Hand-over note, visit to an equipment hire firm

The customer hires machines to contractors who fit out data halls and plant rooms. Crews there kneel for weeks drilling anchor holes into concrete slabs. They want a battery-powered mobile robot that drives to each marked point and drills straight down by itself. They plan on 60 a year.

**Drilling**
- Holes 32 mm across and at least 320 mm deep. Other bit sizes must be exchangeable.
- They keep their own bits: SDS-max, shank 18 mm, 90 mm inserted, 675 mm long overall.
- Up to 500 N of pressure on the bit.
- Holes within 4 mm of the plan and 1.5 degrees of square. Position comes from a guiding station that the crew sets up on each floor.
- Some rows run 250 mm from a wall.

**Getting about**
- It must pass a 900 mm door and fit a hoist 1,200 mm deep. Their vans take 1,500 mm of height, and it is strapped down there. Limit 230 kg.
- 0.8 m/s straight ahead, ramps of 1 in 10, and small corrections in any direction without shunting.
- Slabs are rough: one wheel may stand 25 mm higher than the one across from it.
- If it stops in an aisle, one person must be able to push it clear.

**Power**
- 48 V, rated 2,800 W.
- 40 minutes of actual drilling per charge. One person swaps the batteries without tools, lifting no more than 15 kg at a time.

**Site**
- Concrete dust everywhere, 0 to 40 °C. Dust must be taken at the hole and filtered to HEPA grade.
- Other trades work around it. It needs an emergency stop on each side, must stop for people and at slab edges, and must keep hands away from the turning bit.

# The design

**1. Drill at the end of the machine, and keep that end on the floor**

- A bit in the middle of a 1,079 mm machine would stand 540 mm from the wall. The drilling tower therefore goes at one end, with the bit 191 mm behind the foremost point, the door's scanner.
- The bit is then 87 mm ahead of the tower-end axle. Pressing with 500 N takes 500 × 620 / 533 = 582 N off that axle.
- I plan on 180 kg, or 1,766 N. If that axle carries only half, 301 N remains. The batteries sit low between the axles.

**2. Fit bit, hammer and stroke under 1,500 mm**

- Floor clearance 90 + bit 675 + hammer above it 470 = 1,235 mm. A feed screw above the hammer adds its 470 mm stroke and reaches 1,705 mm. The screw goes behind the hammer.
- Full depth needs 90 + 356 + 5 mm of spring squeeze = 451 mm. The carriage can descend 460.
- The screw is 202 mm behind the bit, so 500 N makes 101 N·m. Two size 20 profile rails face each other on the tower's sides, with blocks 200 mm apart: 101 / 0.2 / 2 = 253 N a block, against 17.8 kN. One column behind the bit would meet the hammer's motor.
- The 1.27 N·m servo gives 1.27 × 2π / 0.005 × 0.88 = 1,400 N through a 20 × 5 ball screw. The drive limits thrust to 500 N.
- The screw's fixed bearing is in the 15.88 mm upper plate, which takes the whole thrust. The lower bearing floats.

**3. Keep the blows out of the screw**

- The hammer hangs in a cradle on two 15.875 mm hardened rods, between four springs. Each gives 79,000 × 3.5⁴ / (8 × 28.5³ × 4.5) = 14.2 N/mm.
- Under 500 N the cradle moves 500 / 57 = 8.8 mm, inside its ±10 mm.

**4. Start the hole true and catch the dust there**

- A collar with a brush ring, hose port and hardened guide bush comes down with the carriage. It lands after 86 mm, while the bit goes on.
- The bush then ends 61 mm above the slab and gives a 32 mm bit 0.6 mm of play. Each bit size has its own bush.
- A short rail steadies the collar against the frame.

**5. Correct sideways on a rough slab**

- Two driven wheels with castors must shunt to move sideways. Four steered wheels need four more motors. Four mecanum wheels need only their own drives.
- On a 1 in 10 ramp the robot needs 176 N, plus about 53 N of rolling drag. Four wheels at 17 N·m and 90 mm radius give 756 N.
- Each wheel runs on its own shaft in two 6205 bearings, so the gearmotor carries torque only. At the 482 N a wheel worked out below, the outer bearing sees 482 × 93.7 / 27 = 1.7 kN.
- Four wheels fixed to a stiff frame would leave one in the air. Sprung wheels would let the tower rise as the bit presses. The tower-end wheels are therefore fixed, and the other two share a rocking axle.
- Drilling adds 82 N to that axle, which makes (883 + 82) / 2 = 482 N a wheel. Its 50.8 mm square tube sees 482 N × 314 mm / 7,430 mm³ = 20 MPa at the pivot.

**6. Power, people and slab edges**

- Two 1.2 kWh packs slide out sideways behind hinged hatches, past a hand-pulled plunger.
- The bit works behind an interlocked door with a polycarbonate window. Scanners watch both ends, edge sensors the four corners.
- Nothing scans the flanks, so sideways travel and turning are held to 0.3 m/s.
- The electronics share one gasketed box. Its 90 W warms 25 m³/h of filtered air by about 11 K.

**7. Sixty a year: cut, bend and weld**

- Base and tower frames are laser-cut steel and sawn tube, welded and powder coated. S355 goes into the side rails, axle hangers, axle ends and wheel plates; the rest of the frames is S235.
- Welding moves the posts, so the feed is built separately. It stands on two dowelled ledges, with a shim chosen for each side.
- Feed plates are 6061, laser-cut. Those with rail or rod seats are then milled in one set-up.
- Most covers are punched or laser-cut 5052, 1.9 mm thick, with clinch nuts.
- Only the roller treads earn a mould: 36 × 60 = 2,160 a year, in TPU over aluminium cores.
- Bought: hammer, extractor, tracking head, gearmotors, drives, rails, ball screw, packs, sensors and lamps.

**8. A hammer lead that follows 470 mm of travel**

- The 10 mm lead hangs in a loop of 41 mm radius, with 465 mm free between gland and clip. At the lowest feed its underside is at 405 mm, 75 above the lower cross plate. A longer lead would come down towards the limit switch.
- Box cables pass slit rubber combs, so they go in with their plugs on.

**Order of assembly**

1. Weld and coat the frames; fit hubs, gearmotors, wheels and rocking axle.
2. Build carriage, cradle, hammer, collar, rails and screw on the bench.
3. Stand the feed in the tower, shim and bolt it; bolt the tower to the base with eight M10 screws.
4. Fit the electronics box, walls and cables, then the lid.
5. Fit nose, tray, extractor, shell, head, covers and door.
6. Slide in the packs; test stops and brakes; drill a test pattern.

**Service**

- Wheels come off through their arches.
- The box lid comes out aft once the extractor and the service panel are off. That is slow, but nothing inside needs daily work.

**Check against the brief**

- 32 mm holes, 320 deep: met on a flat slab, 356. Levelled over a 25 mm step it is 356 − 25 = 331 at best, so the lift of the feet has to be checked against it.
- SDS-max bits, other sizes: met, with a bush for each.
- 500 N: met; the servo could give 1,400.
- 4 mm and 1.5 degrees: to be tested on flat slabs. Squareness is missed where the tower-end wheels stand more than 16 mm apart in height (628 × sin 1.5°), since nothing levels the robot. Three motor-driven feet must level it before each hole, and the collar must reach lower by as much as they lift it. They cost weight and time; their room, stroke and load under thrust have to be worked out, and the 4 mm tested on them, as levelling out 25 mm shifts the tip by 90 × 25 / 628 = 3.6 mm.
- 250 mm from a wall: met by size, 191. The scanner's field there is to be tested.
- 900 mm door: met, 778 over the marker lamps.
- 1,200 mm hoist: met, 1,079 with the door shut.
- 1,500 mm height: met, 1,329.
- Strapping down: five M8 eye bolts; strap loads to be tested.
- 230 kg: met on the 180 kg estimate; to be weighed. The feet, skirt, flank scanners and reserve battery asked for here must fit in the other 50.
- 0.8 m/s ahead: met, 2π × 0.09 × 100 / 60 = 0.94.
- 1 in 10 ramp: met, 229 N of 756.
- Sideways corrections: met, by four mecanum wheels with a drive each.
- 25 mm across an axle: met at the rocking axle, 628 × sin 3° = 33.
- Pushing clear: missed with the packs flat, else to be tested. A thumb switch lifts the wheel brakes, but only with power on. A small reserve battery must feed these through that switch, and the levelling feet and the drill feed must wind up by hand, or feet and bit still hold the robot. The battery's place and circuit have to be worked out, and so has a crank's way to the feed screw, which ends under the top plate and is held by the servo's brake.
- 48 V, 2,800 W: met without margin. (32 + 13 + 11) A × 48 V, plus about 110 W of electronics, is 2.8 kW.
- 40 minutes: not shown yet. Nominal capacity gives 2.4 / 2.8 h = 51, but driving between holes, cold and ageing must all come out of the 0.5 kWh beyond 40 minutes. That budget has to be worked out for a real row of holes.
- Battery swap: met, 12.5 kg a pack, no tools.
- Dust capture, wear of rails, screw and rollers in dust, and 0 to 40 °C: to be tested. The extractor has a HEPA filter. On a 40 °C day the box's air reaches about 51 °C, so the ratings of the units inside have to be checked against that.
- Stop buttons: met, one on each side cover.
- Hands kept from the bit: missed at the floor, else to be tested. The door covers it, but a 48 mm gap stays under the door, and a hand fits through. A stiff skirt must drop to the slab round the bit before the hammer can start; its way past the dust hose has to be worked out. The model below has none of this list's changes yet; this one and those for people and slab edges hold up its release.
- Stopping for people: missed sideways, where nothing scans; to be tested at both ends. Each flank needs its own safety scanner; room for it within the 778 mm has to be worked out.
- Stopping at edges: missed at full speed, else to be tested. The edge sensors are aimed only 155 to 166 mm beyond the wheels' contact, which asks for up to 2.9 m/s² from full speed before any reaction time. If the stop takes 0.1 s to act, 94 mm are gone and the rest asks for about 7 m/s², which dusty concrete can't be trusted to give. They must look further out, by a distance worked out from reaction time and grip on dusty concrete; where the front plates block that view, they must move.

**Trade-offs, some still open**

- Wheel tabs clear the floor by 4 mm, so debris must be swept. The customer has yet to be asked whether crews will do so; if not, the wheels need larger rollers with their pins set further in, as the pins' heads hang as low as the tabs.
- The collar's springs reach about 700 MPa at full stroke and need inspection. Their fatigue life must be calculated for the wire's grade.
- The hammer lead may lean on a guide block high in the stroke; watch its sheath. A guard between the two, not drawn so far, must be added before release.
- The tracking head is blind for 90 degrees towards the tower, so the robot sometimes has to turn.

design.py (build123d, millimetres) builds the pieces and their assembly, and ends with product, the parts list, where each made piece names the folder of its shop programs. Its other words: bodies: what moves as one, the first standing still; joins: how the copies of a body hold; joints: a tree, each at 0 in the pose drawn; stops: copies that meet at the end of a range; couples: gears, screws, belts and cables; followers: pushed along until they touch; rolls: how it runs on the floor; springs: their two ends; cables: drawn only; order: each copy with the way it comes from, and how far; show: about six seconds of the product at work; along: threaded on before the wire is fixed; digs: goes into the ground; yearly: how many are made in a year; spec: the ratings, loads, sizes and flows of such a product; drives: what moves each axis; tools: tool points with their payload; unit: two parts of one bought reducer or screw; tolerances: datums, sizes and fits that matter, by piece. Part 1 of 5:

FILE: design.py
"""Autonomous downward drilling robot on four mecanum wheels. The door face is y = 0, the nose points to +y."""

import math

from build123d import *


# ---- Stock gauges, and the inside bend radius of each
T1, T15, T2, T3, T5, T6, T10, T13, T16, T19 = 0.91, 1.52, 1.9, 3.04, 4.76, 6.35, 9.53, 12.7, 15.88, 19.05
BEND_R = {T15: 2, T2: 2, T3: 4}
CLEAR = {3: 3.4, 4: 4.5, 5: 5.5, 6: 6.6, 8: 9, 10: 11}
PITCH = {3: 0.5, 4: 0.7, 5: 0.8, 6: 1, 8: 1.25, 10: 1.5, 12: 1.75}
CLINCH_HOLE = {3: 4.2, 4: 5.4, 5: 6.4, 6: 8.7}  # threads in sheet are self-clinching nuts
PANEL_HOLE = 22.3  # IEC 60947-5-1 buttons and lamps
LEAD_IN, DOWEL_D = 0.5, 6

# ---- Body
HALF = 365
BELLY_Z, CORNER_Z, SEAM_Z, LIP_Z, SHOULDER_Z, MID_Z = 50, 140, 230, 344, 378, 380
WAIST_X, WAIST_Z, DECK_X, DECK_Z, DECK_L = 290, 436, 264, 735, 545
UPTURN_Z = 468
HOOD_EAVE_Z, HOOD_X, HOOD_Z, HOOD_END = 762, 92, 815, 590
HATCH_Y, HATCH_PIN_Y, HATCH_Z, POST_END, SHOULDER_END, TAIL_Y = 281, 599, 68, 630, 740, 848
HATCH_PIN_X, HATCH_HINGE_Z, HATCH_OPEN = HALF + 4.5, (139, 307), 170
LEAF_W, LEAF_SCREW = 19.5, 14
NOSE_X, NOSE_Y, NOSE_FROM, NOSE_BAND, NOSE_CHIN, CHIN_ANGLE = 140, 940, 815, 84, 118, 35
TRAY_X, TRAY_FROM, TRAY_CORNER, TRAY_Y, TRAY_DEEP, TRAY_POST_D = 322, 748, 918, 975, 36, 15.875
LOUVRE_L, LOUVRE_W, LOUVRE_H, LOUVRE_PITCH = 84, 12, 5, 30
MARKER_Z, MARKER_Y, MARKER_X = 360, (155, 425, 698), 212
VENT_Y, VENT_Z, SEAM_GAP = 240, 660, 1
REAR_COVER_X, REAR_COVER_Y = 200, 762

# ---- Base frame
RAIL_X = 205
FACE_Y = T2 + T5  # the back of the front plates and jambs
BULKHEAD_Y = (340, 597)
FLOOR_Z = 135
MID_X, MID_END = 280, 790
SEAT_X, SEAT_END = (150, 250), 250
HOSE_D, HOSE_Z, HOSE_HOLE = 38, (200, 268), 50
BATTERY_Y, BATTERY_W, BATTERY_X, BATTERY_H = 467, 224, (70, 340), 186
LATCH_PIN, LATCH_TRAVEL, LATCH_THREAD, LATCH_NUT = 6, 6, 20, 6
PLUG_W, PLUG_H, PLUG_L, PLUG_Z, PLUG_PLAY, PLUG_TAPER = 50, 20, 11, 175, 1, 3
FUSE_X, FUSE_Y, FUSE_Z, FUSE_WAY = 332, (372, 510), (72, 130), ((389, 493), (82, 116))

# ---- Wheels
WHEEL_R, TRACK, FRONT_Y, REAR_Y = 90, 628, 175, 708
ROLLERS, ROLLER_C, ROLLER_PIN, ROLLER_PIN_L = 9, 73, 6, 90
ROLLER_STACK = ROLLER_PIN_L + 1.2  # always longer than the pin's shoulder, so the nut clamps tabs, inner rings and spacer
TAB_IN, TAB_X, TAB_EYE, RELIEF_R, NOTCH_FLOOR, ARM_BACK = ROLLER_STACK / 2 - T3, (56, 81), 13, 4, 57, 3
PLATE_IN, PLATE_OUT = 39.5, 39.5 + T3
RACE_OD, RACE_W, RACE_PROUD, RACE_INNER = 17, 6, 0.4, 9.6  # 606 with an extended inner ring
RACE_SEAT = TAB_IN - RACE_PROUD - RACE_W
RACE_FLOAT = 0.2  # between the core's shoulders and the outer rings, so that the nut never loads the balls
CORE_SHOULDER = RACE_SEAT - RACE_FLOAT / 2
CORE_D, CORE_BORE, CORE_END, TREAD_END, SPACER_D = 20.637, 13.5, 41.4, 40.5, 12.7
HUB_D, HUB_BOSS, HUB_WAIST, HUB_PCD, HUB_BACK, HUB_SEAT, HUB_END, HUB_FLANGE = 80, 50, 42, 66, -43, 22, 58, 10
# Hub unit, measured outward from the face that it is bolted to
HUB_FACE = RAIL_X + T5
WHEEL_U = TRACK / 2 - HUB_FACE
HOUSING_PILOT, HOUSING_FLANGE, HOUSING_D, HOUSING_L, HOUSING_PCD, FLANGE_T = 60, 100, 68, 57, 84, 8
HOUSING_BACK = -T6 - 1.5  # the pilot reaches through the frame into the gearmotor
BEARING_D, BEARING_OD, BEARING_W, BEARING_U = 25, 52, 15, (3, 30)  # 6205
SEAL_D, SEAL_U = 35, 49.5
CLIP_U, CLIP_W, CLIP_D = BEARING_U[1] + BEARING_W, 2.15, 55  # DIN 472 groove
RELIEF_U, RELIEF_D = (BEARING_U[0] + 1, BEARING_U[0] + 4), 22.6  # behind the M25 x 1.5 thread
DRIVE_D, DRIVE_END, THREAD_END, WHEEL_SEAT = 16, -45, -7, 20
DRIVE_KEY, WHEEL_KEY = (5, 25, -27, 3), (6, 40, WHEEL_U - 10, 3.5)  # DIN 6885: width, length, middle, depth in the shaft
HUB_KEYWAY, SHAFT_TAP, CAP_BORE, CAP_WEB = WHEEL_SEAT / 2 + 2.8, 20, 16, 10
# Rocking axle
BEAM, BEAM_WALL, BEAM_Z, BEAM_END, ROCK = 50.8, 3, 131, HUB_FACE - T6, 3
PIVOT_Z, PIVOT_D, PIVOT_L, BOSS_D, BOSS_BORE, BOSS_L = BEAM_Z + BEAM / 2, 16, 80, 31.75, 22, 64

# ---- Tower
TOWER_X, TOWER_D, TOWER_Z = 212, 228, 1280
BULGE_ROOT, BULGE_X, BULGE_Y, BULGE_Z = 136, 108, 335, 790
OPENING_X, OPENING_Z, LEG_X, TRIM_W = 140, 1078, 170, 13
HANDLE_D, HANDLE_WALL, HANDLE_OUT, HANDLE_R, HANDLE_FOOT = 19.05, 1.6, 60, 30, 56
HANDLE_ENDS = ((54, 1008), (125, 1234))
TOP_X, TOP_FROM, TOP_END, TOP_H, TOP_R, TOP_EDGE = 88, 238, 475, 31.75, 12, 10
TOP_ROOF, TOP_BOSS, POD_HOLE = 4, 8, 83
# Tower frame
POST_W, POST_D, POST_WALL, KEY_HOLE, BOLT_HOLE = 44.45, 25.4, 1.6, 12, 7
SHELL_PLAY = 1  # on each side, for the weldment and two coats of powder; the screws draw the shell in
GUSSET_X = TOWER_X - T2 - SHELL_PLAY - T3
POST_X = GUSSET_X - POST_W
POST_Y = (FACE_Y + POST_D / 2, 209)
POST_BACK = POST_Y[1] + POST_D / 2
FOOT_TOP, RING_Z = SEAM_Z + T10, TOWER_Z - T2 - T5
JAMB_X = (120, 175)

# ---- Door, as it stands when shut
DOOR_X, DOOR_Z, DOOR_FACE, DOOR_OPEN = 148, (48, 1090), -21, 127
DOOR_IN = DOOR_FACE + T2
PIN_X, PIN_Y, HINGE_Z, HINGE_H, HINGE_R, HINGE_W = -139.5, -12, (195, 905), 40, 6, 25.4
DOOR_PIN, DOOR_PIN_L = 8, 20
DOOR_STOP = round(90 + math.degrees(math.atan2(PIN_Y - DOOR_IN, PIN_X + DOOR_X - BEND_R[T2] - T2)), 1)  # its edge meets the hinge blocks
WINDOW_X, WINDOW_Z, WINDOW_LAP, WINDOW_T, PANE_HOLE = 48, (218, 918), 16, 4, 5.5
DOOR_PLATE_Z, MAGNET_X = (95, 1043), 127
INTERLOCK_X, INTERLOCK_Z = 111, 840
DOOR_SCANNER_X, BRACKET_X, BRACKET_Z, BRACKET_OUT = 45, 42, (66, 162), 82

# ---- Feed
BIT_Y, BIT_D, BIT_TIP, FLUTE_END, HOLE_DEPTH = 88, 32, 90, 608, 356
FEED_Z, BUFFER_H = (330, 1100), 15
SHIM = T1  # its gauge is chosen to suit the welded posts
PLATE_BACK = POST_X - SHIM
PLATE_X = PLATE_BACK - T13
GUIDE_Y, GUIDE_L, GUIDE_PITCH, GUIDE_SINK, GUIDE_H = 160, 760, 60, 1, 30
GUIDE_X, GUIDE_SEAT = PLATE_X + GUIDE_SINK, (GUIDE_Y - 10, GUIDE_Y + 14)
GUIDE_MID = sum(FEED_Z) / 2
BLOCK_Z = (835, 1035)
CARRIAGE_X = GUIDE_X - GUIDE_H - T13
CARRIAGE_Y, CARRIAGE_Z, DECKS_Z = (125, 245), (805, 1075), (872, 944)
FEED_LOW, FEED_HIGH = FEED_Z[0] + BUFFER_H - CARRIAGE_Z[0], FEED_Z[1] - BUFFER_H - CARRIAGE_Z[1]
SCREW_X, SCREW_Y, SCREW_Z, LEAD, NUT_D, NUT_L, SUPPORT_D = 45, 290, (337, 1072), 5, 36, 41, 40
SERVO_X, TENSION, PULLEY_TEETH, BELT_PITCH, BELT_W = -45, 3, 24, 5, 15
PULLEY_Z = FEED_Z[1] + T16 - 1
SLEEVE_D = (30, 40)  # the ends of the screw's spiral covers
FLOAT_X, FLOAT_Y, FLOAT, FLOAT_GAP, FLOAT_SINK, FLOAT_TAP = 80, 150, 10, 40, 4, 22
FLOAT_ROD_D, FLOAT_BUSH_D = 15.875, 20
FLOAT_D, FLOAT_BORE = FLOAT_ROD_D + 0.03, 15.97  # the seat in the yokes; the bush, which closes a little as it is pressed in
WIPER_ID, WIPER_CORD, WIPER_GROOVE, WIPER_Z = 15.6, 1.78, 18.9, (24.5, 27)
YOKE_Z = (DECKS_Z[0] - FLOAT_GAP - T19, DECKS_Z[1] + T16 + FLOAT_GAP)
FLOAT_SPRING = {"wire": 3.5, "outer": 32, "active_coils": 4.5, "fitted_length": FLOAT_GAP}
THRUST_FREE, LIFTING_FREE = 51, 55.3  # the difference carries the cradle
# Hammer
CHUCK_Z, NECK_Z, BARREL_Z, CASE_Z, HAMMER_TOP = 675, 787, 850, 913, 1235
NECK_D, HAMMER_X, PAD_T = 72, 50, 12
TRUNNION_Z = YOKE_Z[1] + T19 / 2
# Dust collar
COLLAR_Z, BRUSH_H, COLLAR_TOP, COLLAR_D, NOZZLE_D, PORT_Z, PORT_D = 86, 14, 165, 110, 64, 122, 32
STUB_D, STUB_WALL, STUB_Y, STUB_L, CUFF_L = 31.75, 1.6, BIT_Y + 21, 50, (25, 10)
BUSH_OD, BUSH_BORE, BUSH_H, BUSH_L = 50, BIT_D + 0.6, 18, 29  # one bush for each size of bit; it lifts out, so that the bit can tilt clear of the chuck
BUSH_SHOULDER, BUSH_FLAT = round(BUSH_H + T3 - 0.2, 1), 22.6
ARM_X, ARM_Y, ROD_X, ROD_Y, ROD_D, ROD_L, ROD_BUSH_D = 58, 150, 78, 215, 12.7, 555, 15.875
ARM_TOP = DECKS_Z[1] + T16 - ROD_L
COLLAR_SPRING = {"wire": 1, "outer": 17, "active_coils": 60, "fitted_length": DECKS_Z[0] - ARM_TOP}
COLLAR_FREE = 485
SLIDE_L, SLIDE_MID, SLIDE_HOLES, SLIDE_BLOCK_Z = 216, 286, (-90, -30, 30, 90), 268  # a size 20 profile rail behind the arm
BRIDGE_X, BRIDGE_Y = 134, ARM_Y + GUIDE_H
LANDING_Z = ARM_TOP - T3 - COLLAR_Z - BUFFER_H  # the arm lands on two buffers as its bristles reach the floor

# ---- Deck head, extractor, electronics
HEAD_Y, HEAD_TILT_Z, HEAD_TOP = 460, 940, 1065
SHELF_TOP = HOOD_Z + T19
CASE_X, CASE_Y, RIM_Z, CASE_TOP = 305, (603, 925), 566, 737
FORMER_Y, FORMER_LIP = (343, DECK_L), 30
BOX_X, BOX_Y, BOX_Z = 225, (382, 508), (400, 660)
BOX_WALL, UNIT_EAR, EAR_T = BOX_Y[0] + T3, 10, 3
LID_GAP, GASKET_W, GASKET_T = 4, 10, 6  # the foam is squeezed by a third
FAN_W, FAN_HOLE, FAN_HOLES, FAN_Y, FAN_Z = 86, 76, 71.5, 437, (565, 472)  # inlet on the right, outlet on the left
BAR_X, BAR_W, BAR_Z, BAR_Y = (-118, 206), 12, (474, 452), 470  # plus and minus
SERVICE_X, SERVICE_Z, SERVICE_LAP = 232, (398, 668), (20, 12)  # the way to the box
BOARD_Y = BOX_Y[0] + 10
BOARD_L, BOARD_W, BOARD_T, BOARD_AT, BOARD_HOLES, BOARD_R = 120, 80, 1.6, (148, 585), (110, 70), 2

UP, DOWN, FORE, AFT, RIGHT, LEFT = (0, 0, 1), (0, 0, -1), (0, -1, 0), (0, 1, 0), (1, 0, 0), (-1, 0, 0)
SIDES = (1, -1)
LOW, HIGH = (Align.CENTER, Align.CENTER, Align.MIN), (Align.CENTER, Align.CENTER, Align.MAX)
HERE = Location()


# ======================================================================== Modelling aids
def across(y):
    """The plane of x and z at y; its normal points forward."""
    return Plane.XZ.offset(-y)


def lengthwise(x):
    """The plane of y and z at x."""
    return Plane.YZ.offset(x)


def level(z):
    return Plane.XY.offset(z)


def seat(at, way, x=None):
    """The place of a screw or unit: its z axis points out of the face that it bears on."""
    return Location(Plane(origin=at, x_dir=x, z_dir=way))


def axis_of(place, local=UP):
    return tuple(round(v, 10) + 0 for v in (place * Pos(*local)).position - place.position)


def sunk(seats, depth):
    return [s * Pos(0, 0, -depth) for s in seats]


def behind(seats, depth):
    """Places for nuts on the far side of what the screws pass through."""
    return [s * Pos(0, 0, -depth) * Rot(180, 0, 0) for s in seats]


def both_sides(seats):
    flip = lambda x, y, z: (-x, y, z)
    return [*seats, *(seat(flip(*s.position), flip(*axis_of(s)), flip(*axis_of(s, LEFT))) for s in seats)]


def one_side(seats, k):
    """0: the seats as given, on the right; 1: their mirror images."""
    return both_sides(seats)[k * len(seats) :][: len(seats)]


def ring(radius, count, start=0, z=0):
    return [Rot(0, 0, start + 360 * k / count) * Pos(radius, 0, z) for k in range(count)]


def symmetric(points):
    return [*points, *((-x, y) for x, y in reversed(points))]


def holes(seats, d, depth):
    with Locations(*seats):
        Cylinder(d / 2, depth, align=HIGH, mode=Mode.SUBTRACT)


def dowel_holes(seats, d, depth):
    """Blind and reamed; they end in the drill's point."""
    holes(seats, d, depth)
    with Locations(*sunk(seats, depth)):
        Cone(0, d / 2, 0.3 * d, align=HIGH, mode=Mode.SUBTRACT)


def lead_ins(seats, d):
    with Locations(*seats):
        Cone(d / 2, d / 2 + LEAD_IN, LEAD_IN, align=HIGH, mode=Mode.SUBTRACT)


def block(x, y, z, mode=Mode.ADD):
    """A box between three pairs of coordinates."""
    with Locations((sum(x) / 2, sum(y) / 2, sum(z) / 2)):
        Box(abs(x[1] - x[0]), abs(y[1] - y[0]), abs(z[1] - z[0]), mode=mode)


def disc(d, z0, z1, at=HERE, mode=Mode.ADD):
    with Locations(at * Pos(0, 0, min(z0, z1))):
        Cylinder(d / 2, abs(z1 - z0), align=LOW, mode=mode)


def outline(points, radius=0):
    with BuildSketch() as sketch:
        Polygon(*points, align=None)
        if radius:
            fillet(sketch.vertices(), radius)
    return sketch.sketch


def window(u, v, radius=6):
    return outline([(u[0], v[0]), (u[1], v[0]), (u[1], v[1]), (u[0], v[1])], radius)


def turned(profile):
    """A piece of revolution about z from (diameter, z) corners."""
    with BuildPart() as piece:
        with BuildSketch(Plane.XZ):
            Polygon(*[(d / 2, z) for d, z in profile], align=None)
        revolve(axis=Axis.Z)
    return piece.part


def tube(od, bore, z0, z1, edge=0):
    corners = [(od - 2 * edge, z0), (od, z0 + edge), (od, z1 - edge), (od - 2 * edge, z1)] if edge else [(od, z0), (od, z1)]
    return turned([(bore, z0), *corners, (bore, z1)])


def handed(right):
    with BuildPart() as left:
        mirror(right, about=Plane.YZ)
    return left.part


def strip(points, t):
    """The section of a bent sheet: one face runs through the points, the metal lies to their left."""
    points = [Vector(*p) for p in points]
    ways = [(b - a).normalized() for a, b in zip(points, points[1:])]
    left = lambda way: Vector(-way.Y, way.X)
    edges = [Edge.make_line(p, p + left(way) * t) for p, way in ((points[0], ways[0]), (points[-1], ways[-1]))]
    for off in (0, t):
        last = points[0] + left(ways[0]) * off
        for corner, a, b in zip(points[1:], ways, ways[1:]):
            back = (BEND_R[t] + t * (a.cross(b).Z > 0)) * math.tan(math.radians(a.get_angle(b)) / 2)
            start, end = corner - a * back + left(a) * off, corner + b * back + left(b) * off
            edges += [Edge.make_line(last, start), Edge.make_tangent_arc(start, a, end)]
            last = end
        edges.append(Edge.make_line(last, points[-1] + left(ways[-1]) * off))
    return Face(Wire.combine(edges)[0])


def pan(plane, points, t, flanges, gap=1):
    """A sheet with flanges. points: its outside corners, anticlockwise on the plane. flanges: {edge: legs}; a leg is
    (outside length, angle) or (length, angle, taper at its start, taper at its end), and turns toward the plane's normal."""
    setback = lambda angle: (BEND_R[t] + t) * math.tan(math.radians(angle) / 2)
    points, count = [Vector(*p) for p in points], len(points)
    ways = [(points[(k + 1) % count] - points[k]).normalized() for k in range(count)]
    inward = [Vector(-w.Y, w.X) for w in ways]
    back = [setback(flanges[k][0][1]) if k in flanges else 0 for k in range(count)]
    base = []
    for k, p in enumerate(points):
        if back[k] and back[k - 1]:
            p += (ways[k] * back[k - 1] - ways[k - 1] * back[k]) / ways[k - 1].cross(ways[k]).Z
        else:
            p += inward[k] * back[k] + inward[k - 1] * back[k - 1]
        base.append(p)
    slab = lambda corners, normal: Solid.extrude(Face(Wire.make_polygon(corners)), normal * t)
    solids = [slab(base, Vector(UP))]
    for k, legs in flanges.items():
        way, out, normal = ways[k], -inward[k], Vector(UP)
        a = base[k] + way * gap * bool(back[k - 1])
        b = base[(k + 1) % count] - way * gap * bool(back[(k + 1) % count])
        for n, (length, angle, *taper) in enumerate(legs):
            hinge = Axis(a + normal * (BEND_R[t] + t), -way)
            solids.append(Solid.revolve(Face(Wire.make_polygon([a, b, b + normal * t, a + normal * t])), angle, hinge))
            out, normal, span = out.rotate(Axis((0, 0, 0), -way), angle), normal.rotate(Axis((0, 0, 0), -way), angle), b - a
            a = hinge.position - normal * (BEND_R[t] + t)
            flat = length - setback(angle) - (setback(legs[n + 1][1]) if n + 1 < len(legs) else 0)
            first, last = taper or (0, 0)
            tips = a + out * flat + way * first, a + span + out * flat - way * last
            solids.append(slab([a, a + span, tips[1], tips[0]], normal))
            a, b = tips
    return solids[0].fuse(*solids[1:]).clean().solid().moved(Location(plane))


def louvres(seats, t):
    """Punched louvres that open downward; each seat lies on the outer face, its y axis pointing up."""
    with BuildPart() as hood:
        with BuildSketch(Plane.YZ):
            Polygon((-LOUVRE_W / 2, -t), (LOUVRE_W / 2, -t), (LOUVRE_W / 2, 0), (-LOUVRE_W / 2, LOUVRE_H), align=None)
        extrude(amount=LOUVRE_L / 2, both=True)
        with BuildSketch(Plane.XZ):
            Polygon(*symmetric([(LOUVRE_L / 2, -t), (LOUVRE_L / 2, 0), (LOUVRE_L / 2 - LOUVRE_H, LOUVRE_H)]), align=None)
        extrude(amount=LOUVRE_W, both=True, mode=Mode.INTERSECT)
    add([hood.part.moved(s) for s in seats])
    add([hood.part.moved(s) for s in sunk(seats, t)], mode=Mode.SUBTRACT)


# ======================================================================== The body's slopes, and the screw patterns
COVER_LEAN = math.atan2(WAIST_X - DECK_X, DECK_Z - WAIST_Z)


def cover_x(z, inset=0):
    return WAIST_X - (z - WAIST_Z) * math.tan(COVER_LEAN) - inset / math.cos(COVER_LEAN)


def on_cover(y, z):
    return seat((cover_x(z), y, z), (math.cos(COVER_LEAN), 0, math.sin(COVER_LEAN)), AFT)


KNEE = (cover_x(WAIST_Z - 1, T2), WAIST_Z - 1)
SLOPE = math.atan2(KNEE[1] - SHOULDER_Z, HALF - KNEE[0])
SLOPE_L = math.dist(KNEE, (HALF, SHOULDER_Z))


def shoulder_z(x, inset=0):
    return SHOULDER_Z + (HALF - x) * math.tan(SLOPE) - inset / math.cos(SLOPE)


def on_slope(y):
    x = (HALF + KNEE[0]) / 2
    return seat((x, y, shoulder_z(x)), (math.sin(SLOPE), 0, math.cos(SLOPE)), AFT)


HOOD_PITCH = math.atan2(HOOD_Z - HOOD_EAVE_Z, TOWER_X - HOOD_X)


def hood_z(x, inset=0):
    return HOOD_Z - (x - HOOD_X) * math.tan(HOOD_PITCH) - inset / math.cos(HOOD_PITCH)


STRIP_Y = ((0, HATCH_Y - 1), (HATCH_Y + 1, SHOULDER_END))
STRIP_SCREWS = [[on_slope(y) * Pos(0, 0, T15) for y in (a + 30, b - 30)] for a, b in STRIP_Y]
FORMER_SCREW_Y = (FORMER_Y[0] + 19, FORMER_Y[1] - 19)
COVER_ON_SHOULDER = [[on_cover(VENT_Y + v, 454) for v in (-14, 14)], [on_cover(500, 454)]]
COVER_ON_CHEEK = [on_cover(14, 520), on_cover(14, 690)]
COVER_ON_FORMER = [[on_cover(y, VENT_Z + v) for v in (20, -20)] for y in FORMER_SCREW_Y]
SIDE_COVER_SCREWS = [*COVER_ON_CHEEK, COVER_ON_SHOULDER[0][0], *(row[0] for row in COVER_ON_FORMER)]
VENT_SCREWS = [row[-1] for row in COVER_ON_SHOULDER + COVER_ON_FORMER]
COVER_LOUVRES = [on_cover(420, 500 + LOUVRE_PITCH * k) for k in range(4)]
STOP_BUTTON, GREEN_LAMP = on_cover(400, 695), seat((238, 220, DECK_Z), UP, RIGHT)
SIDE_MARKERS = [seat((HALF, y, MARKER_Z), RIGHT, AFT) for y in MARKER_Y]
FRONT_MARKER = seat((MARKER_X, 0, MARKER_Z), FORE, RIGHT)
MARKER_SCREWS = [Pos(u, 0, 4) for u in (-24, 24)]
CHEEK_SCREWS = [seat((x, 0, z), FORE) for z in (244, 270) for x in (220, 244)]
CHEEK_LOUVRES = [seat((270, 0, 294 + LOUVRE_PITCH * k), FORE, RIGHT) for k in range(2)]
POWER_BUTTON = seat((-240, 0, 269), FORE, RIGHT)
FRONT_EYE = seat((272, T2, 207), FORE, UP)
DROP_X, DROP_Z, CHIN_DOWN = 232, 73, 75
CHIN_TILT = math.radians(CHIN_ANGLE)
CHIN_WAY = (0, math.cos(CHIN_TILT), -math.sin(CHIN_TILT))
DROP_SENSORS = [seat((side * DROP_X, FACE_Y, DROP_Z), FORE, RIGHT) for side in SIDES]
CHIN = seat((0, NOSE_Y - CHIN_DOWN * math.sin(CHIN_TILT), SEAM_Z + T3 - NOSE_BAND - CHIN_DOWN * math.cos(CHIN_TILT)), CHIN_WAY, LEFT)
DROP_HOLES = [Pos(u, v) for v in (-13, 13) for u in (-12, 12)]
DROP_SCREWS, CHIN_SCREWS = [DROP_SENSORS[0] * s * Pos(0, 0, T5) for s in DROP_HOLES], [CHIN * s for s in DROP_HOLES]
# An edge sensor hangs inside each corner
EDGE_X, EDGE_Y, EDGE_H = 338, (72, 800), 38
EDGE_SENSORS = [Pos(side * EDGE_X, y, SEAM_Z - T2) * Rot(0, 0, turn) for y, turns in zip(EDGE_Y, ((0, -90), (90, 180))) for side, turn in zip(SIDES, turns)]
EDGE_HOLES = behind([Pos(u, u) for u in (-10, 10)], 4)
EDGE_SCREWS = [[place * s for place in EDGE_SENSORS[k : k + 2] for s in EDGE_HOLES] for k in (0, 2)]
HATCH_HINGES = [seat((HATCH_PIN_X, HATCH_PIN_Y, z), UP, RIGHT) for z in HATCH_HINGE_Z]
LEAF_SCREWS = {way: [seat((HALF + 3, HATCH_PIN_Y + way * LEAF_SCREW, z + v), RIGHT) for z in HATCH_HINGE_Z for v in (-15, 15)] for way in SIDES}
PULL_AT, PULL_CUP, PULL_PROUD, PULL_DEEP = (357, 263), (22, 64), 7, 17
PULL_SCREWS = [seat((HALF - T2, PULL_AT[0], PULL_AT[1] + v), LEFT) for v in (-42, 42)]
CATCH_SCREWS = [seat((346, BULKHEAD_Y[0] + T2, z), AFT) for z in (253, 277)]
SOCKET_SCREWS = [seat((57, BATTERY_Y + v, FLOOR_Z), DOWN) for v in (-35, 35)]
SOCKET_POLES = [(57, BATTERY_Y - v) for v in (18, 8)]
FUSE_SCREWS = [seat((RAIL_X, y, z), LEFT) for y in (FUSE_Y[0] + 8, FUSE_Y[1] - 8) for z in (FUSE_Z[0] + 9, FUSE_Z[1] - 9)]
FOOT_BOLTS = [seat((x, y, FOOT_TOP), UP) for x, y in ((231, 32), (231, 222), (184, 75), (184, 155))]
FOOT_DOWEL = seat((231, 125, FOOT_TOP), UP)
FORMER_FEET = [seat((x, y, MID_Z + T2), UP) for y in FORMER_SCREW_Y for x in (-245, 245)]
ISOLATORS = [seat((x, y, MID_Z), UP) for y in (412, 480) for x in (-198, 198)]
TRAY_SCREWS = [seat((x, 768, MID_Z + T2), UP) for x in (-262, 262)]
TRAY_POSTS = [seat((x, 803, MID_Z), UP) for x in (-262, 262)]
CASE_ON_DECK = [seat((x, 778, MID_Z - T3), DOWN) for x in (-170, 170)]
CASE_ON_TRAY = [seat((x, 865, MID_Z), DOWN) for x in (-170, 170)]
DEPTH_SCREWS = [seat((x, TRAY_Y - 22, MID_Z + T2), UP) for x in (-60, 60)]
NOSE_BOLTS = [seat((x, 832, SEAM_Z + T3), UP) for x in (-335, -180, 180, 335)]
SCANNER_Y = 885
SCANNER_SCREWS = [seat((x, SCANNER_Y, SEAM_Z), DOWN) for x in (-28, 28)]
REAR_COVER_SCREWS = both_sides([seat((REAR_COVER_X + 18, BULKHEAD_Y[1] + 2 * T2, z), AFT) for z in (255, 345)])
NOSE_CORNER = TAIL_Y + 8
NOSE_TURN = math.atan2(NOSE_Y - NOSE_CORNER, HALF - NOSE_X)
NOSE_EYE = seat((300, NOSE_CORNER + (HALF - 300) * math.tan(NOSE_TURN), 205), (math.sin(NOSE_TURN), math.cos(NOSE_TURN), 0), UP)
NOSE_EYES = [*both_sides([NOSE_EYE]), seat((0, NOSE_Y, 205), AFT, RIGHT)]
ROCK_STOPS = [seat((x, REAR_Y, SEAM_Z), UP) for x in (-100, 100)]
HANGER_Y = (REAR_Y - PIVOT_L / 2, REAR_Y + PIVOT_L / 2 - T5)
HUB_SCREWS = ring(HOUSING_PCD / 2, 4, 45, FLANGE_T)
WHEEL_SCREWS = ring(HUB_PCD / 2, 4, 45, PLATE_OUT)
WHEEL_DOWEL = Pos(-HUB_PCD / 2, 0, PLATE_OUT)

HANDLE_LEAN = math.atan2(HANDLE_ENDS[1][0] - HANDLE_ENDS[0][0], HANDLE_ENDS[1][1] - HANDLE_ENDS[0][1])
HANDLE_L = math.dist(*HANDLE_ENDS)
HANDLE_FEET = [seat((TOWER_X, y, z), RIGHT, (0, math.sin(HANDLE_LEAN), math.cos(HANDLE_LEAN))) for y, z in HANDLE_ENDS]
FOOT_SCREWS = [Pos(0, v, T5) for v in (-18, 18)]
HANDLE_SCREWS = [foot * s for foot in HANDLE_FEET for s in FOOT_SCREWS]
SHELL_SCREW = seat((TOWER_X, 112, 750), RIGHT)
LEG_SCREW = seat((158, 0, 62), FORE)
TOWER_LOUVRES = [seat((TOWER_X, 112, 772 + LOUVRE_PITCH * k), RIGHT, AFT) for k in range(6)]
CONTROL_AT = seat((TOWER_X, 178, 1195), RIGHT, AFT)
CONTROL_SCREWS = [CONTROL_AT * Pos(0, v, 4) for v in (-30, 38)]
TOP_SCREWS = [seat((x, y, TOWER_Z + TOP_H), UP) for y in (262, 315) for x in (-62, 62)]
ROOF_SCREWS = [seat((x, y, TOWER_Z), UP) for y in (60, 170) for x in (-185, 185)]  # the cap comes off for the belt
POD_Y = 408
POD_SCREWS = [seat((x, POD_Y, TOWER_Z + TOP_H), UP) for x in (-62, 62)]
BLOCK_SCREWS = [seat((PIN_X + 10.5, PIN_Y, z + HINGE_H / 2 + v), FORE) for z in HINGE_Z for v in (-11, 11)]
INTERLOCK_SCREWS = [seat((131, T2, INTERLOCK_Z + v), FORE) for v in (-20, 20)]
ACTUATOR_SCREWS = [seat((INTERLOCK_X, DOOR_FACE, INTERLOCK_Z + v), FORE) for v in (-14, 14)]
HOOD_SCREWS = [seat((160, y, hood_z(160)), (math.sin(HOOD_PITCH), 0, math.cos(HOOD_PITCH))) for y in FORMER_SCREW_Y]
HEAD_HOLES = ring(44, 4, 45)
HEAD_SCREWS = [seat((0, HEAD_Y, HOOD_Z - T2), DOWN, RIGHT) * s for s in HEAD_HOLES]
CAMERA_SCREWS = [seat((x, HOOD_END, 780), FORE) for x in (-50, 50)]

PLATE_BOLTS = [seat((POST_X + POST_WALL, y, z), RIGHT) for y in POST_Y for z in (398, 715, 1032)]
GUIDE_HOLES = [GUIDE_PITCH * k for k in range(-6, 7)]
GUIDE_SCREWS = [seat((GUIDE_X - 9, GUIDE_Y, GUIDE_MID + v), LEFT) for v in GUIDE_HOLES]
CARRIAGE_SCREWS = [seat((CARRIAGE_X, GUIDE_Y + u, z + v), LEFT) for z in BLOCK_Z for u in (-16, 16) for v in (-18, 18)]
DECK_SCREWS = [[seat((CARRIAGE_X + T13, y, z + T16 / 2), RIGHT) for y in (137, 235)] for z in DECKS_Z]
DECK_DOWELS = [[seat((CARRIAGE_X + T13, y, z + T16 / 2), RIGHT) for y in (156, 217)] for z in DECKS_Z]
DOWEL_POSITION = 0.05  # the zone that their holes lie in, in decks and sides
CROSS_T = (T10, T16)
CROSS_SCREWS = [[seat((PLATE_X + T13 / 2, y, z), way) for y in ys] for ys, z, way in (((122, 190), FEED_Z[0] - T10, DOWN), ((120, 188, 210), FEED_Z[1] + T16, UP))]
FEED_DOWEL = seat((PLATE_X + T13 / 2, 68, FEED_Z[0]), UP)
BRIDGE_SCREWS = both_sides([seat((x, BRIDGE_Y + T13 / 2, FEED_Z[0]), UP) for x in (106, 124)])
BLOCK_HOLES = [Pos(u, v, GUIDE_H) for u in (-18, 18) for v in (-16, 16)]
COLLAR_BUFFERS = both_sides([seat((55, BRIDGE_Y + T13 / 2, LANDING_Z), UP)])
SLIDE, SLIDE_BLOCK = (seat((0, ARM_Y, z), AFT, UP) for z in (SLIDE_MID, SLIDE_BLOCK_Z))
SLIDE_SCREWS = [seat((0, ARM_Y - T3, SLIDE_MID + v), FORE) for v in SLIDE_HOLES]
SLIDE_BLOCK_SCREWS = [SLIDE_BLOCK * s * Pos(0, 0, T13) for s in BLOCK_HOLES]
BUFFERS = [seat((CARRIAGE_X + T13 / 2, 232, z), way) for z, way in zip(FEED_Z, (UP, DOWN))]
SUPPORT_SCREWS = ring(25, 4, 45)
NUT_SCREWS = ring(23.5, 4, 45)
SERVO_SCREWS = ring(35, 4, 45)  # 60 mm servo flange
LIMIT_Z = (FEED_Z[0] + BUFFER_H + 3, FEED_Z[1] - BUFFER_H - 3)  # the carriage's side trips each switch 3 before its buffer
LIMIT_SWITCHES = [seat((PLATE_X, 205, z), LEFT, way) for z, way in zip(LIMIT_Z, (DOWN, UP))]
LIMIT_SCREWS = [Pos(u, 0, 5) for u in (-16, -30)]
CABLE_CLIP, CLIP_RISE, CLIP_SCREW = seat((CARRIAGE_X + T13, 193, 925), RIGHT, AFT), 7.3, Pos(13, 0, 1.8)
HAMMER_LEAD, LOOP_R = 10, 41
LOOP_L = 465  # the lead's free length from the gland's cap to the clip's middle: its loop keeps that radius and clears the lower limit switch
GADGET_Z = (345, 460, 640)  # hole camera, filter pressure switch, bit camera
GADGETS = [seat((-PLATE_X, 68, z), RIGHT, AFT) for z in GADGET_Z]
PRESSURE_PORT = Pos(20, -45)  # on the switch's back
GADGET_SCREWS = [Pos(u, 0, 6) for u in (-22, 22)]
FLOAT_RODS = [Pos(x, FLOAT_Y) for x in (FLOAT_X, -FLOAT_X)]
COLLAR_RODS = [Pos(x, ROD_Y) for x in (ROD_X, -ROD_X)]
CAP_SCREWS = [seat((x, BIT_Y - 15, YOKE_Z[0] + T19 / 2), FORE) for x in (-50, 50)]
TRUNNION = seat((HAMMER_X + PAD_T + 18, BIT_Y, TRUNNION_Z), RIGHT)
COLLAR_SCREWS = [Pos(0, BIT_Y, COLLAR_TOP + T3) * s for s in ring(42, 4, 45)]
BUSH_KEEPER = Pos(0, BIT_Y - 32, COLLAR_TOP + T3)  # its washer laps the guide bush

DOOR_SWUNG = Pos(PIN_X, PIN_Y) * Rot(0, 0, -DOOR_OPEN) * Pos(-PIN_X, -PIN_Y)
ARM_SCREWS = [seat((PIN_X + u, DOOR_FACE, z + HINGE_H + T19 / 2), FORE) for z in HINGE_Z for u in (28, 60)]
PANE_SCREWS = [seat((x * (WINDOW_X + WINDOW_LAP / 2), DOOR_FACE, z), FORE) for x in SIDES for z in (WINDOW_Z[0] - 6, sum(WINDOW_Z) / 2, WINDOW_Z[1] + 6)]
MAGNET_SCREWS = [Pos(x * MAGNET_X, v) for x in SIDES for v in (-16, 16)]
LIGHT_SCREWS = [Pos(x, 0) for x in (-70, 70)]
DOOR_PLATES = [seat((0, DOOR_FACE, z), FORE, RIGHT) for z in DOOR_PLATE_Z]
DOOR_PULL = seat((116, DOOR_FACE, 960), FORE, UP)
DOOR_PULL_SCREWS = behind([DOOR_PULL * Pos(u, 0) for u in (-32, 32)], T2)
BRACKET_SCREWS = [seat((DOOR_SCANNER_X + u, DOOR_IN, BRACKET_Z[1] - 11), AFT) for u in (-30, 30)]
DOOR_SCANNER = Pos(DOOR_SCANNER_X, DOOR_FACE - BRACKET_OUT + 36, BRACKET_Z[0] + T3) * Rot(0, 0, 180)
DOOR_SCANNER_SCREWS = behind([DOOR_SCANNER * Pos(x, 0) for x in (-28, 28)], T3)
DOOR_WAY = seat((-60, DOOR_FACE, 155), FORE)

# Units on the box's wall: name, width, height, depth, (x, z) of each copy
BOX_UNITS = {
    "Servo drive": (36, 110, 85, [(-63, 490), (-21, 490), (21, 490), (63, 490), (-195, 575)]),
    "Contactor": (44, 60, 62, [(104, 475), (149, 475)]),
    "Load switch": (44, 70, 85, [(194, 478)]),
    "Converter": (44, 70, 80, [(-160, 470)]),
    "Computer": (120, 60, 95, [(-108, 600)]),
    "Router": (60, 60, 45, [(-10, 600)]),
    "Safety controller": (45, 70, 95, [(52, 595)]),
}
ON_BARS = [x for name in ("Servo drive", "Load switch") for x, _ in BOX_UNITS[name][3] if x > BAR_X[0]]
BAR_SCREWS = [seat((x, BAR_Y + T3, z), AFT) for z in BAR_Z for x in ON_BARS]
BAR_LUGS = (-110, -96, 126, 160)  # M5 bolts for the cores' ring lugs
FANS = [seat((side * BOX_X, FAN_Y, z), (side, 0, 0), UP) for side, z in zip(SIDES, FAN_Z)]
FAN_CORNERS = ring(FAN_HOLES / math.sqrt(2), 4, 45)
FAN_SCREWS = behind([fan * s for fan in FANS for s in FAN_CORNERS], T3)
UNIT_SCREWS = [seat((x, BOX_WALL + EAR_T, z + v * (h + UNIT_EAR) / 2), AFT) for w, h, d, places in BOX_UNITS.values() for x, z in places for v in SIDES]
BOARD_POSTS = [seat((BOARD_AT[0] + u * BOARD_HOLES[0] / 2, BOX_Y[0], BOARD_AT[1] + v * BOARD_HOLES[1] / 2), AFT) for u in SIDES for v in SIDES]
LID_POST_D, LID_POST_L = 9.525, BOX_Y[1] + LID_GAP - BOX_WALL
LID_POSTS = both_sides([seat((208, BOX_WALL, z), AFT) for z in (420, 640)])
LID_SCREWS = sunk(LID_POSTS, -LID_POST_L - T2)
SERVICE_SCREWS = both_sides([seat((SERVICE_X + SERVICE_LAP[0] / 2, FORMER_Y[1] + T2, z), AFT) for z in (420, 533, 646)])
BATTERY_LATCH = seat((BATTERY_X[1] + LATCH_PIN / 2 + 0.5, BULKHEAD_Y[0], 305), FORE, RIGHT)  # its pin stands before the pack's end
# Cable windows
FLOOR_ENTRY = ((-165, 175), (404, 480))  # x and y, in the box's floor and in the mid deck
ROOF_ENTRY = ((-206, 206), (404, 480))
WAY_D, SIDE_WAY, DECK_WAY = 25, (322, 360), (100.5, 348)  # x and z, in the bulkheads
FRONT_WAYS = both_sides([seat((SIDE_WAY[0], BULKHEAD_Y[0], SIDE_WAY[1]), FORE)])
REAR_WAYS = both_sides([seat((x, BULKHEAD_Y[1] + T2, z), AFT) for x, z in (SIDE_WAY, DECK_WAY)])
FENDER_WAY, WALL_WAY, CAP_WAY = seat((272, 40, SEAM_Z), UP), seat((0, FORMER_Y[1], 780), AFT), seat((0, 312, TOWER_Z), UP)
HOSE_WAYS = [seat((0, y, z), FORE) for y, z in zip(BULKHEAD_Y, HOSE_Z)]
WHEEL_GLANDS = [seat((27, y, FLOOR_Z + T2), UP, RIGHT) for y in (368, 532)]  # front and rear motor
POWER_WAY = seat((54, 402, FLOOR_Z + T2), UP)
REAR_COVER_WAYS = both_sides([seat((DECK_WAY[0], REAR_COVER_Y, DECK_WAY[1]), AFT)])
HAMMER_GLAND = seat((138, FORMER_Y[0], 750), FORE, RIGHT)
FORMER_ENTRY = ((124, 236), (672, 716))  # x and z, on each side of the dust bulkhead
SEAL_T, SEAL_LAP, SEAL_GRIP, SEAL_SLIT = 3, 13, 0.9, 0.3
# Each sealed window: the face that its mat lies on, its two spans, the wall's thickness, and the screws along each long side
ENTRIES = {
    "Floor": (level(BOX_Z[0] + T3), *FLOOR_ENTRY, T3, 3),
    "Roof": (level(BOX_Z[1]), *ROOF_ENTRY, T3, 4),
    "Right bulkhead": (across(FORMER_Y[0]), *FORMER_ENTRY, T2, 2),
    "Left bulkhead": (across(FORMER_Y[0]), [-x for x in FORMER_ENTRY[0][::-1]], FORMER_ENTRY[1], T2, 2),
}


def entry_screws(name):
    """On the wall's face."""
    plane, u, v, _, count = ENTRIES[name]
    first, last = u[0] - SEAL_LAP / 2, u[1] + SEAL_LAP / 2
    return [Location(plane) * Pos(first + (last - first) * k / (count - 1), w) for w in (v[0] - SEAL_LAP / 2, v[1] + SEAL_LAP / 2) for k in range(count)]


# ======================================================================== Base frame: one steel weldment
def make_side_rail():
    front, rear = BULKHEAD_Y[0], BULKHEAD_Y[1] + T2
    top, bridge = SEAM_Z - T10, 201
    hub = seat((HUB_FACE, FRONT_Y, WHEEL_R), RIGHT, AFT)
    with BuildPart() as rail:
        with BuildSketch(lengthwise(RAIL_X)):
            Polygon((FACE_Y, BELLY_Z), (100, 40), (240, 40), (300, 60), (632, 60), (632, bridge), (TAIL_Y - 2, bridge), (TAIL_Y - 2, SEAM_Z - T2),
                    (rear, SEAM_Z - T2), (rear, FLOOR_Z), (front, FLOOR_Z), (front, top), (FACE_Y, top), align=None)
            for y, z in (((35, 105), (110, 190)), ((245, 312), (110, 190)), ((125, 225), (160, 195)), FUSE_WAY, ((520, 612), FUSE_WAY[1])):
                add(window(y, z, 10), mode=Mode.SUBTRACT)
        extrude(amount=T5)
        holes([hub], HOUSING_PILOT + 0.4, T5)
        holes([hub * s for s in HUB_SCREWS], CLEAR[6], 20)
        holes(FUSE_SCREWS, CLEAR[5], T5)
    return rail.part


def front_plate(tab_top, screws):
    with BuildPart() as plate:
        with BuildSketch(across(FACE_Y)):
            Polygon((JAMB_X[1] + 1, BELLY_Z), (285, BELLY_Z), (HALF - T3, CORNER_Z), (HALF - T3, SEAM_Z), (256, SEAM_Z), (256, tab_top), (209, tab_top),
                    (209, SEAM_Z), (JAMB_X[1] + 1, SEAM_Z), align=None)
            with Locations((222, 208), (336, 208)):
                Circle(4, mode=Mode.SUBTRACT)
        extrude(amount=T5)
        holes(screws, 5, 10)
        holes([FRONT_EYE], CLEAR[8], T5)
        holes(DROP_SCREWS, CLEAR[5], T5)
    return plate.part


def make_right_front_plate():
    return front_plate(280, CHEEK_SCREWS)


def make_left_front_plate():
    return handed(front_plate(252, CHEEK_SCREWS[:2]))


def foot_windows():
    return [window((216, 242), y, 8) for y in ((52, 110), (140, 202))] + [outline([(120, 48), (169, 48), (169, 95), (199, 95), (199, 135), (169, 135), (169, 182), (120, 182)], 8)]


def make_tower_seat():
    with BuildPart() as pad:
        with BuildSketch(level(SEAM_Z - T10)):
            add(window(SEAT_X, (FACE_Y, SEAT_END), 0))
            add(foot_windows(), mode=Mode.SUBTRACT)
        extrude(amount=T10)
        holes(FOOT_BOLTS, 10, 2 * T10)
        holes([FOOT_DOWEL], 8, 2 * T10)
    return pad.part

def make_front_fender():
    with BuildPart() as fender:
        block((SEAT_X[1], HALF - T3), (FACE_Y, BULKHEAD_Y[0]), (SEAM_Z - T2, SEAM_Z))
        holes([FENDER_WAY], WAY_D, T2)
        holes(EDGE_SCREWS[0][:2], CLINCH_HOLE[4], 4 + T2)
        holes(sunk(EDGE_SENSORS[:1], -T2), 12, T2)
    return fender.part


def bulkhead(y, hose_z):
    edge, ear, top = HALF - T3, 292, MID_Z - T3
    with BuildPart() as wall:
        with BuildSketch(across(y + T2)):
            Polygon(*symmetric([(HUB_FACE, FLOOR_Z), (HUB_FACE, BELLY_Z), (edge, BELLY_Z), (edge, shoulder_z(edge, T2)), (ear, shoulder_z(ear, T2)),
                                (MID_X + 1, shoulder_z(ear, T2)), (MID_X + 1, top)]), align=None)
            with Locations((0, hose_z)):
                Circle(HOSE_HOLE / 2, mode=Mode.SUBTRACT)
        extrude(amount=T2)
    return wall.part


def make_front_bulkhead():
    with BuildPart() as wall:
        add(bulkhead(BULKHEAD_Y[0], HOSE_Z[0]))
        holes(both_sides(CATCH_SCREWS), CLEAR[4], T2)
        holes(both_sides([BATTERY_LATCH]), 12.5, T2)
        holes(FRONT_WAYS, WAY_D, T2)
    return wall.part


def make_rear_bulkhead():
    with BuildPart() as wall:
        add(bulkhead(BULKHEAD_Y[1], HOSE_Z[1]))
        with BuildSketch(across(BULKHEAD_Y[1] + T2)):  # behind the rear cover
            for side in SIDES:
                add(window((side * 42, side * 188), (242, 324), 12))
        extrude(amount=T2, mode=Mode.SUBTRACT)
        holes(REAR_WAYS, WAY_D, T2)
        holes(REAR_COVER_SCREWS, CLINCH_HOLE[4], 2 * T2)
    return wall.part


def make_battery_floor():
    with BuildPart() as floor:
        with BuildSketch(level(FLOOR_Z)):
            add(window((T3 - HALF, HALF - T3), (BULKHEAD_Y[0] + T2, BULKHEAD_Y[1]), 0))
            for side in SIDES:
                for x in ((100, 190), (228, 325)):
                    add(window((side * x[0], side * x[1]), (380, 560), 15), mode=Mode.SUBTRACT)
        extrude(amount=T2)
        holes(both_sides(SOCKET_SCREWS), CLEAR[5], T2)
        holes(both_sides(WHEEL_GLANDS), 25.2, T2)  # M25 x 1.5 glands
        holes(both_sides([POWER_WAY]), WAY_D, T2)
        with BuildSketch(level(FLOOR_Z)):  # under the sockets' poles
            with Locations(*[(side * SOCKET_POLES[0][0], BATTERY_Y) for side in SIDES]):
                SlotOverall(52, 16, rotation=90)
        extrude(amount=T2, mode=Mode.SUBTRACT)
    return floor.part


TRAY_BED = FLOOR_Z + T2 + T15
TRAY_LIP = FLOOR_Z + T2 + 30


def make_battery_tray():
    front, rear, bed = BATTERY_Y - BATTERY_W / 2 - 0.5 - T15, BATTERY_Y + BATTERY_W / 2 + 0.5 + T15, FLOOR_Z + T2
    with BuildPart() as tray:
        with BuildSketch(lengthwise(BATTERY_X[0] + 5)):
            add(strip([(front + 12, TRAY_LIP), (front, TRAY_LIP), (front, bed), (rear, bed), (rear, TRAY_LIP), (rear - 12, TRAY_LIP)], T15))
        extrude(amount=BATTERY_X[1] - BATTERY_X[0] + 5)
    return tray.part


def make_mid_deck():
    with BuildPart() as deck:
        with BuildSketch(level(MID_Z - T3)):
            add(window((-MID_X, MID_X), (BULKHEAD_Y[0], MID_END), 0))
            add(window(*FLOOR_ENTRY), mode=Mode.SUBTRACT)
            add(window((-245, 245), (615, 742), 20), mode=Mode.SUBTRACT)
            add(window((-205, 205), (500, 585), 20), mode=Mode.SUBTRACT)
            for side in SIDES:
                add(window((side * 218, side * 258), (388, 504), 15), mode=Mode.SUBTRACT)
        extrude(amount=T3)
        holes(FORMER_FEET, CLINCH_HOLE[5], 10)
        holes(ISOLATORS + TRAY_SCREWS, CLINCH_HOLE[6], 10)
        holes(CASE_ON_DECK, CLEAR[6], T3)
    return deck.part


def make_rear_deck():
    with BuildPart() as deck:
        block((T3 - HALF, HALF - T3), (BULKHEAD_Y[1] + T2, TAIL_Y - 2), (SEAM_Z - T2, SEAM_Z))
        holes(NOSE_BOLTS + ROCK_STOPS, CLEAR[8], 10)
        holes(EDGE_SCREWS[1], CLINCH_HOLE[4], 4 + T2)
        holes(sunk(EDGE_SENSORS[2:], -T2), 12, T2)
        holes([Pos(0, 0, SEAM_Z - MID_Z) * s for s in TRAY_POSTS], CLEAR[6], T2)
    return deck.part


def make_axle_hanger():
    with BuildPart() as hanger:
        with BuildSketch(across(T5)):
            Polygon(*symmetric([(30, PIVOT_Z - 24), (RAIL_X, 203), (RAIL_X, SEAM_Z - T2)]), align=None)
            with Locations((0, PIVOT_Z)):
                Circle(PIVOT_D / 2 + 0.01, mode=Mode.SUBTRACT)
            for side in SIDES:
                add(outline([(side * x, z) for x, z in ((30, 154), (175, 212), (30, 212))], 8), mode=Mode.SUBTRACT)
        extrude(amount=T5)
    return hanger.part


def make_skirt():
    arch, sill = WHEEL_R + 5, BELLY_Z - 5
    with BuildPart() as skirt:
        with BuildSketch(lengthwise(HALF - T3)):
            Polygon((T2, CORNER_Z), (FRONT_Y, CORNER_Z), (FRONT_Y + arch, WHEEL_R), (FRONT_Y + arch, sill), (POST_END - 10, sill), (POST_END - 10, WHEEL_R), (REAR_Y, CORNER_Z),
                    (TAIL_Y - 2, CORNER_Z), (TAIL_Y - 2, SEAM_Z), (POST_END, SEAM_Z), (POST_END, LIP_Z), (HATCH_PIN_Y, LIP_Z), (HATCH_PIN_Y, HATCH_Z),
                    (HATCH_Y, HATCH_Z), (HATCH_Y, SEAM_Z), (T2, SEAM_Z), align=None)
            with Locations((FRONT_Y, WHEEL_R)):
                Circle(arch, mode=Mode.SUBTRACT)
            with Locations((REAR_Y, WHEEL_R)):  # the wheel comes off through its arch
                Circle(WHEEL_R + 2.5, mode=Mode.SUBTRACT)
        extrude(amount=T3)
        holes(LEAF_SCREWS[1], CLINCH_HOLE[4], 10)
    return skirt.part


def shoulder(low, y, upturn_y, strip_screws, cover_screws, markers):
    short = (KNEE[0] + 4 * math.cos(SLOPE), KNEE[1] - 4 * math.sin(SLOPE))
    with BuildPart() as side:
        with BuildSketch(across(y[1])):
            add(strip([(HALF, low), (HALF, SHOULDER_Z), short], T2))
        extrude(amount=y[1] - y[0])
        with BuildSketch(across(upturn_y[1])):
            add(strip([(HALF, low), (HALF, SHOULDER_Z), KNEE, (cover_x(UPTURN_Z, T2), UPTURN_Z)], T2))
        extrude(amount=upturn_y[1] - upturn_y[0])
        holes([*strip_screws, *cover_screws, *(m * s for m in markers for s in MARKER_SCREWS)], CLINCH_HOLE[4], 8)
        holes(markers, 8, T2)
    return side.part


def make_right_front_shoulder():
    return shoulder(SEAM_Z, (T2, HATCH_Y - 0.5), (30, HATCH_Y - 0.5), STRIP_SCREWS[0], COVER_ON_SHOULDER[0], SIDE_MARKERS[:1])


def make_left_front_shoulder():
    return handed(make_right_front_shoulder())


def make_right_rear_shoulder():
    return shoulder(LIP_Z, (HATCH_Y + 0.5, SHOULDER_END), (HATCH_Y + 0.5, DECK_L), STRIP_SCREWS[1], COVER_ON_SHOULDER[1], SIDE_MARKERS[1:])


def make_left_rear_shoulder():
    return handed(make_right_rear_shoulder())


# ======================================================================== Rocking axle
def make_axle_beam():
    with BuildPart() as beam:
        with BuildSketch(lengthwise(-BEAM_END)):
            RectangleRounded(BEAM, BEAM, 2 * BEAM_WALL)
            RectangleRounded(BEAM - 2 * BEAM_WALL, BEAM - 2 * BEAM_WALL, BEAM_WALL, mode=Mode.SUBTRACT)
        extrude(amount=2 * BEAM_END)
        holes([seat((0, BEAM / 2, 0), AFT)], BOSS_D + 0.25, BEAM)
        holes([seat((x, 0, -BEAM / 2), DOWN) for x in (-60, 60)], CLEAR[4], BEAM_WALL)  # vents for welding
    return beam.part


def make_axle_boss():
    return tube(BOSS_D, BOSS_BORE, -BOSS_L / 2, BOSS_L / 2, 0.5)


def make_axle_end():
    with BuildPart() as end:
        with BuildSketch():
            add(outline(symmetric([(32, -50), (50, -32), (50, 50), (32, BEAM_Z + BEAM + 5 - WHEEL_R)]), 6))
            Circle(HOUSING_PILOT / 2 + 0.2, mode=Mode.SUBTRACT)
        extrude(amount=-T6)
        holes(HUB_SCREWS, CLEAR[6], 20)
    return end.part


# ======================================================================== Hub unit
def make_hub_housing():
    back = HOUSING_BACK
    with BuildPart() as housing:
        add(turned([(46, back), (HOUSING_PILOT - 1, back), (HOUSING_PILOT, back + 0.5), (HOUSING_PILOT, 0), (HOUSING_FLANGE, 0), (HOUSING_FLANGE, FLANGE_T),
                    (HOUSING_D, FLANGE_T), (HOUSING_D, HOUSING_L - 1), (HOUSING_D - 2, HOUSING_L), (BEARING_OD + 1, HOUSING_L), (BEARING_OD, HOUSING_L - 0.5),
                    (BEARING_OD, CLIP_U + CLIP_W), (CLIP_D, CLIP_U + CLIP_W), (CLIP_D, CLIP_U), (BEARING_OD, CLIP_U), (BEARING_OD, BEARING_U[0]), (46, BEARING_U[0])]))
        holes(HUB_SCREWS, CLEAR[6], FLANGE_T)
    return housing.part


def make_outer_spacer():
    return tube(BEARING_OD - 0.2, 46, BEARING_U[0] + BEARING_W, BEARING_U[1], 0.5)


def make_inner_spacer():
    return tube(31, BEARING_D + 0.2, BEARING_U[0] + BEARING_W, BEARING_U[1], 0.5)  # the nut clamps through it, not through the balls


SHAFT_END = WHEEL_U + HUB_SEAT - 1


def make_wheel_shaft():
    seat_d, wheel_d, drive_d, shoulder_u = BEARING_D + 0.01, WHEEL_SEAT - 0.02, DRIVE_D - 0.02, WHEEL_U + HUB_BACK
    with BuildPart() as shaft:
        add(turned([(0, DRIVE_END), (drive_d - 2, DRIVE_END), (drive_d, DRIVE_END + 1), (drive_d, THREAD_END), (BEARING_D - 2, THREAD_END), (BEARING_D, THREAD_END + 1),
                    (BEARING_D, RELIEF_U[0]), (RELIEF_D, RELIEF_U[0]), (RELIEF_D, RELIEF_U[1]), (seat_d, RELIEF_U[1]),
                    (seat_d, CLIP_U), (32, CLIP_U), (32, CLIP_U + 2), (SEAL_D, CLIP_U + 4), (SEAL_D, shoulder_u), (wheel_d, shoulder_u),
                    (wheel_d, SHAFT_END - 1), (wheel_d - 2, SHAFT_END), (0, SHAFT_END)]))
        for (width, length, middle, depth), d in ((DRIVE_KEY, DRIVE_D), (WHEEL_KEY, WHEEL_SEAT)):
            with BuildSketch(Plane.YZ.offset(d / 2 - depth)):
                with Locations((0, middle)):
                    SlotOverall(length, width, rotation=90)
            extrude(amount=depth, mode=Mode.SUBTRACT)
        holes([Pos(0, 0, SHAFT_END)], 8, SHAFT_TAP)
    return shaft.part


# ======================================================================== Mecanum wheel: axis z, its middle at the origin
def make_wheel_hub():
    with BuildPart() as hub:
        waist = [(HUB_D, HUB_FLANGE - PLATE_IN), (HUB_WAIST, HUB_FLANGE - PLATE_IN), (HUB_WAIST, PLATE_IN - HUB_FLANGE), (HUB_D, PLATE_IN - HUB_FLANGE)]
        add(turned([(WHEEL_SEAT + 1, HUB_BACK), (HUB_BOSS - 1, HUB_BACK), (HUB_BOSS, HUB_BACK + 0.5), (HUB_BOSS, -PLATE_IN), (HUB_D, -PLATE_IN), *waist, (HUB_D, PLATE_IN),
                    (HUB_BOSS, PLATE_IN), (HUB_BOSS, HUB_END - 2), (HUB_BOSS - 4, HUB_END), (32, HUB_END), (32, HUB_SEAT), (WHEEL_SEAT, HUB_SEAT), (WHEEL_SEAT, HUB_BACK + 0.5)]))
        block((0, HUB_KEYWAY), (-WHEEL_KEY[0] / 2, WHEEL_KEY[0] / 2), (HUB_BACK, HUB_SEAT), Mode.SUBTRACT)  # DIN 6885 keyway
        holes([turn * s for turn in (HERE, Rot(180, 0, 0)) for s in sunk(WHEEL_SCREWS, T3)], 5, HUB_FLANGE)
        holes([turn * s for turn in (HERE, Rot(180, 0, 0)) for s in sunk([WHEEL_DOWEL], T3)], DOWEL_D, HUB_FLANGE)
    return hub.part


def make_hub_cap():
    return turned([(CLEAR[8], HUB_SEAT), (30.5, HUB_SEAT), (31.5, HUB_SEAT + 0.5), (31.5, HUB_END - 0.5), (29.5, HUB_END + 0.5),
                   (CAP_BORE, HUB_END + 0.5), (CAP_BORE, HUB_SEAT + CAP_WEB), (CLEAR[8], HUB_SEAT + CAP_WEB)])


def roller_places(hand):
    """Each roller's middle; z runs along its pin, toward the outer plate."""
    return [Rot(0, 0, 360 * k / ROLLERS) * seat((ROLLER_C, 0, 0), (0, hand, 1), RIGHT) for k in range(ROLLERS)]
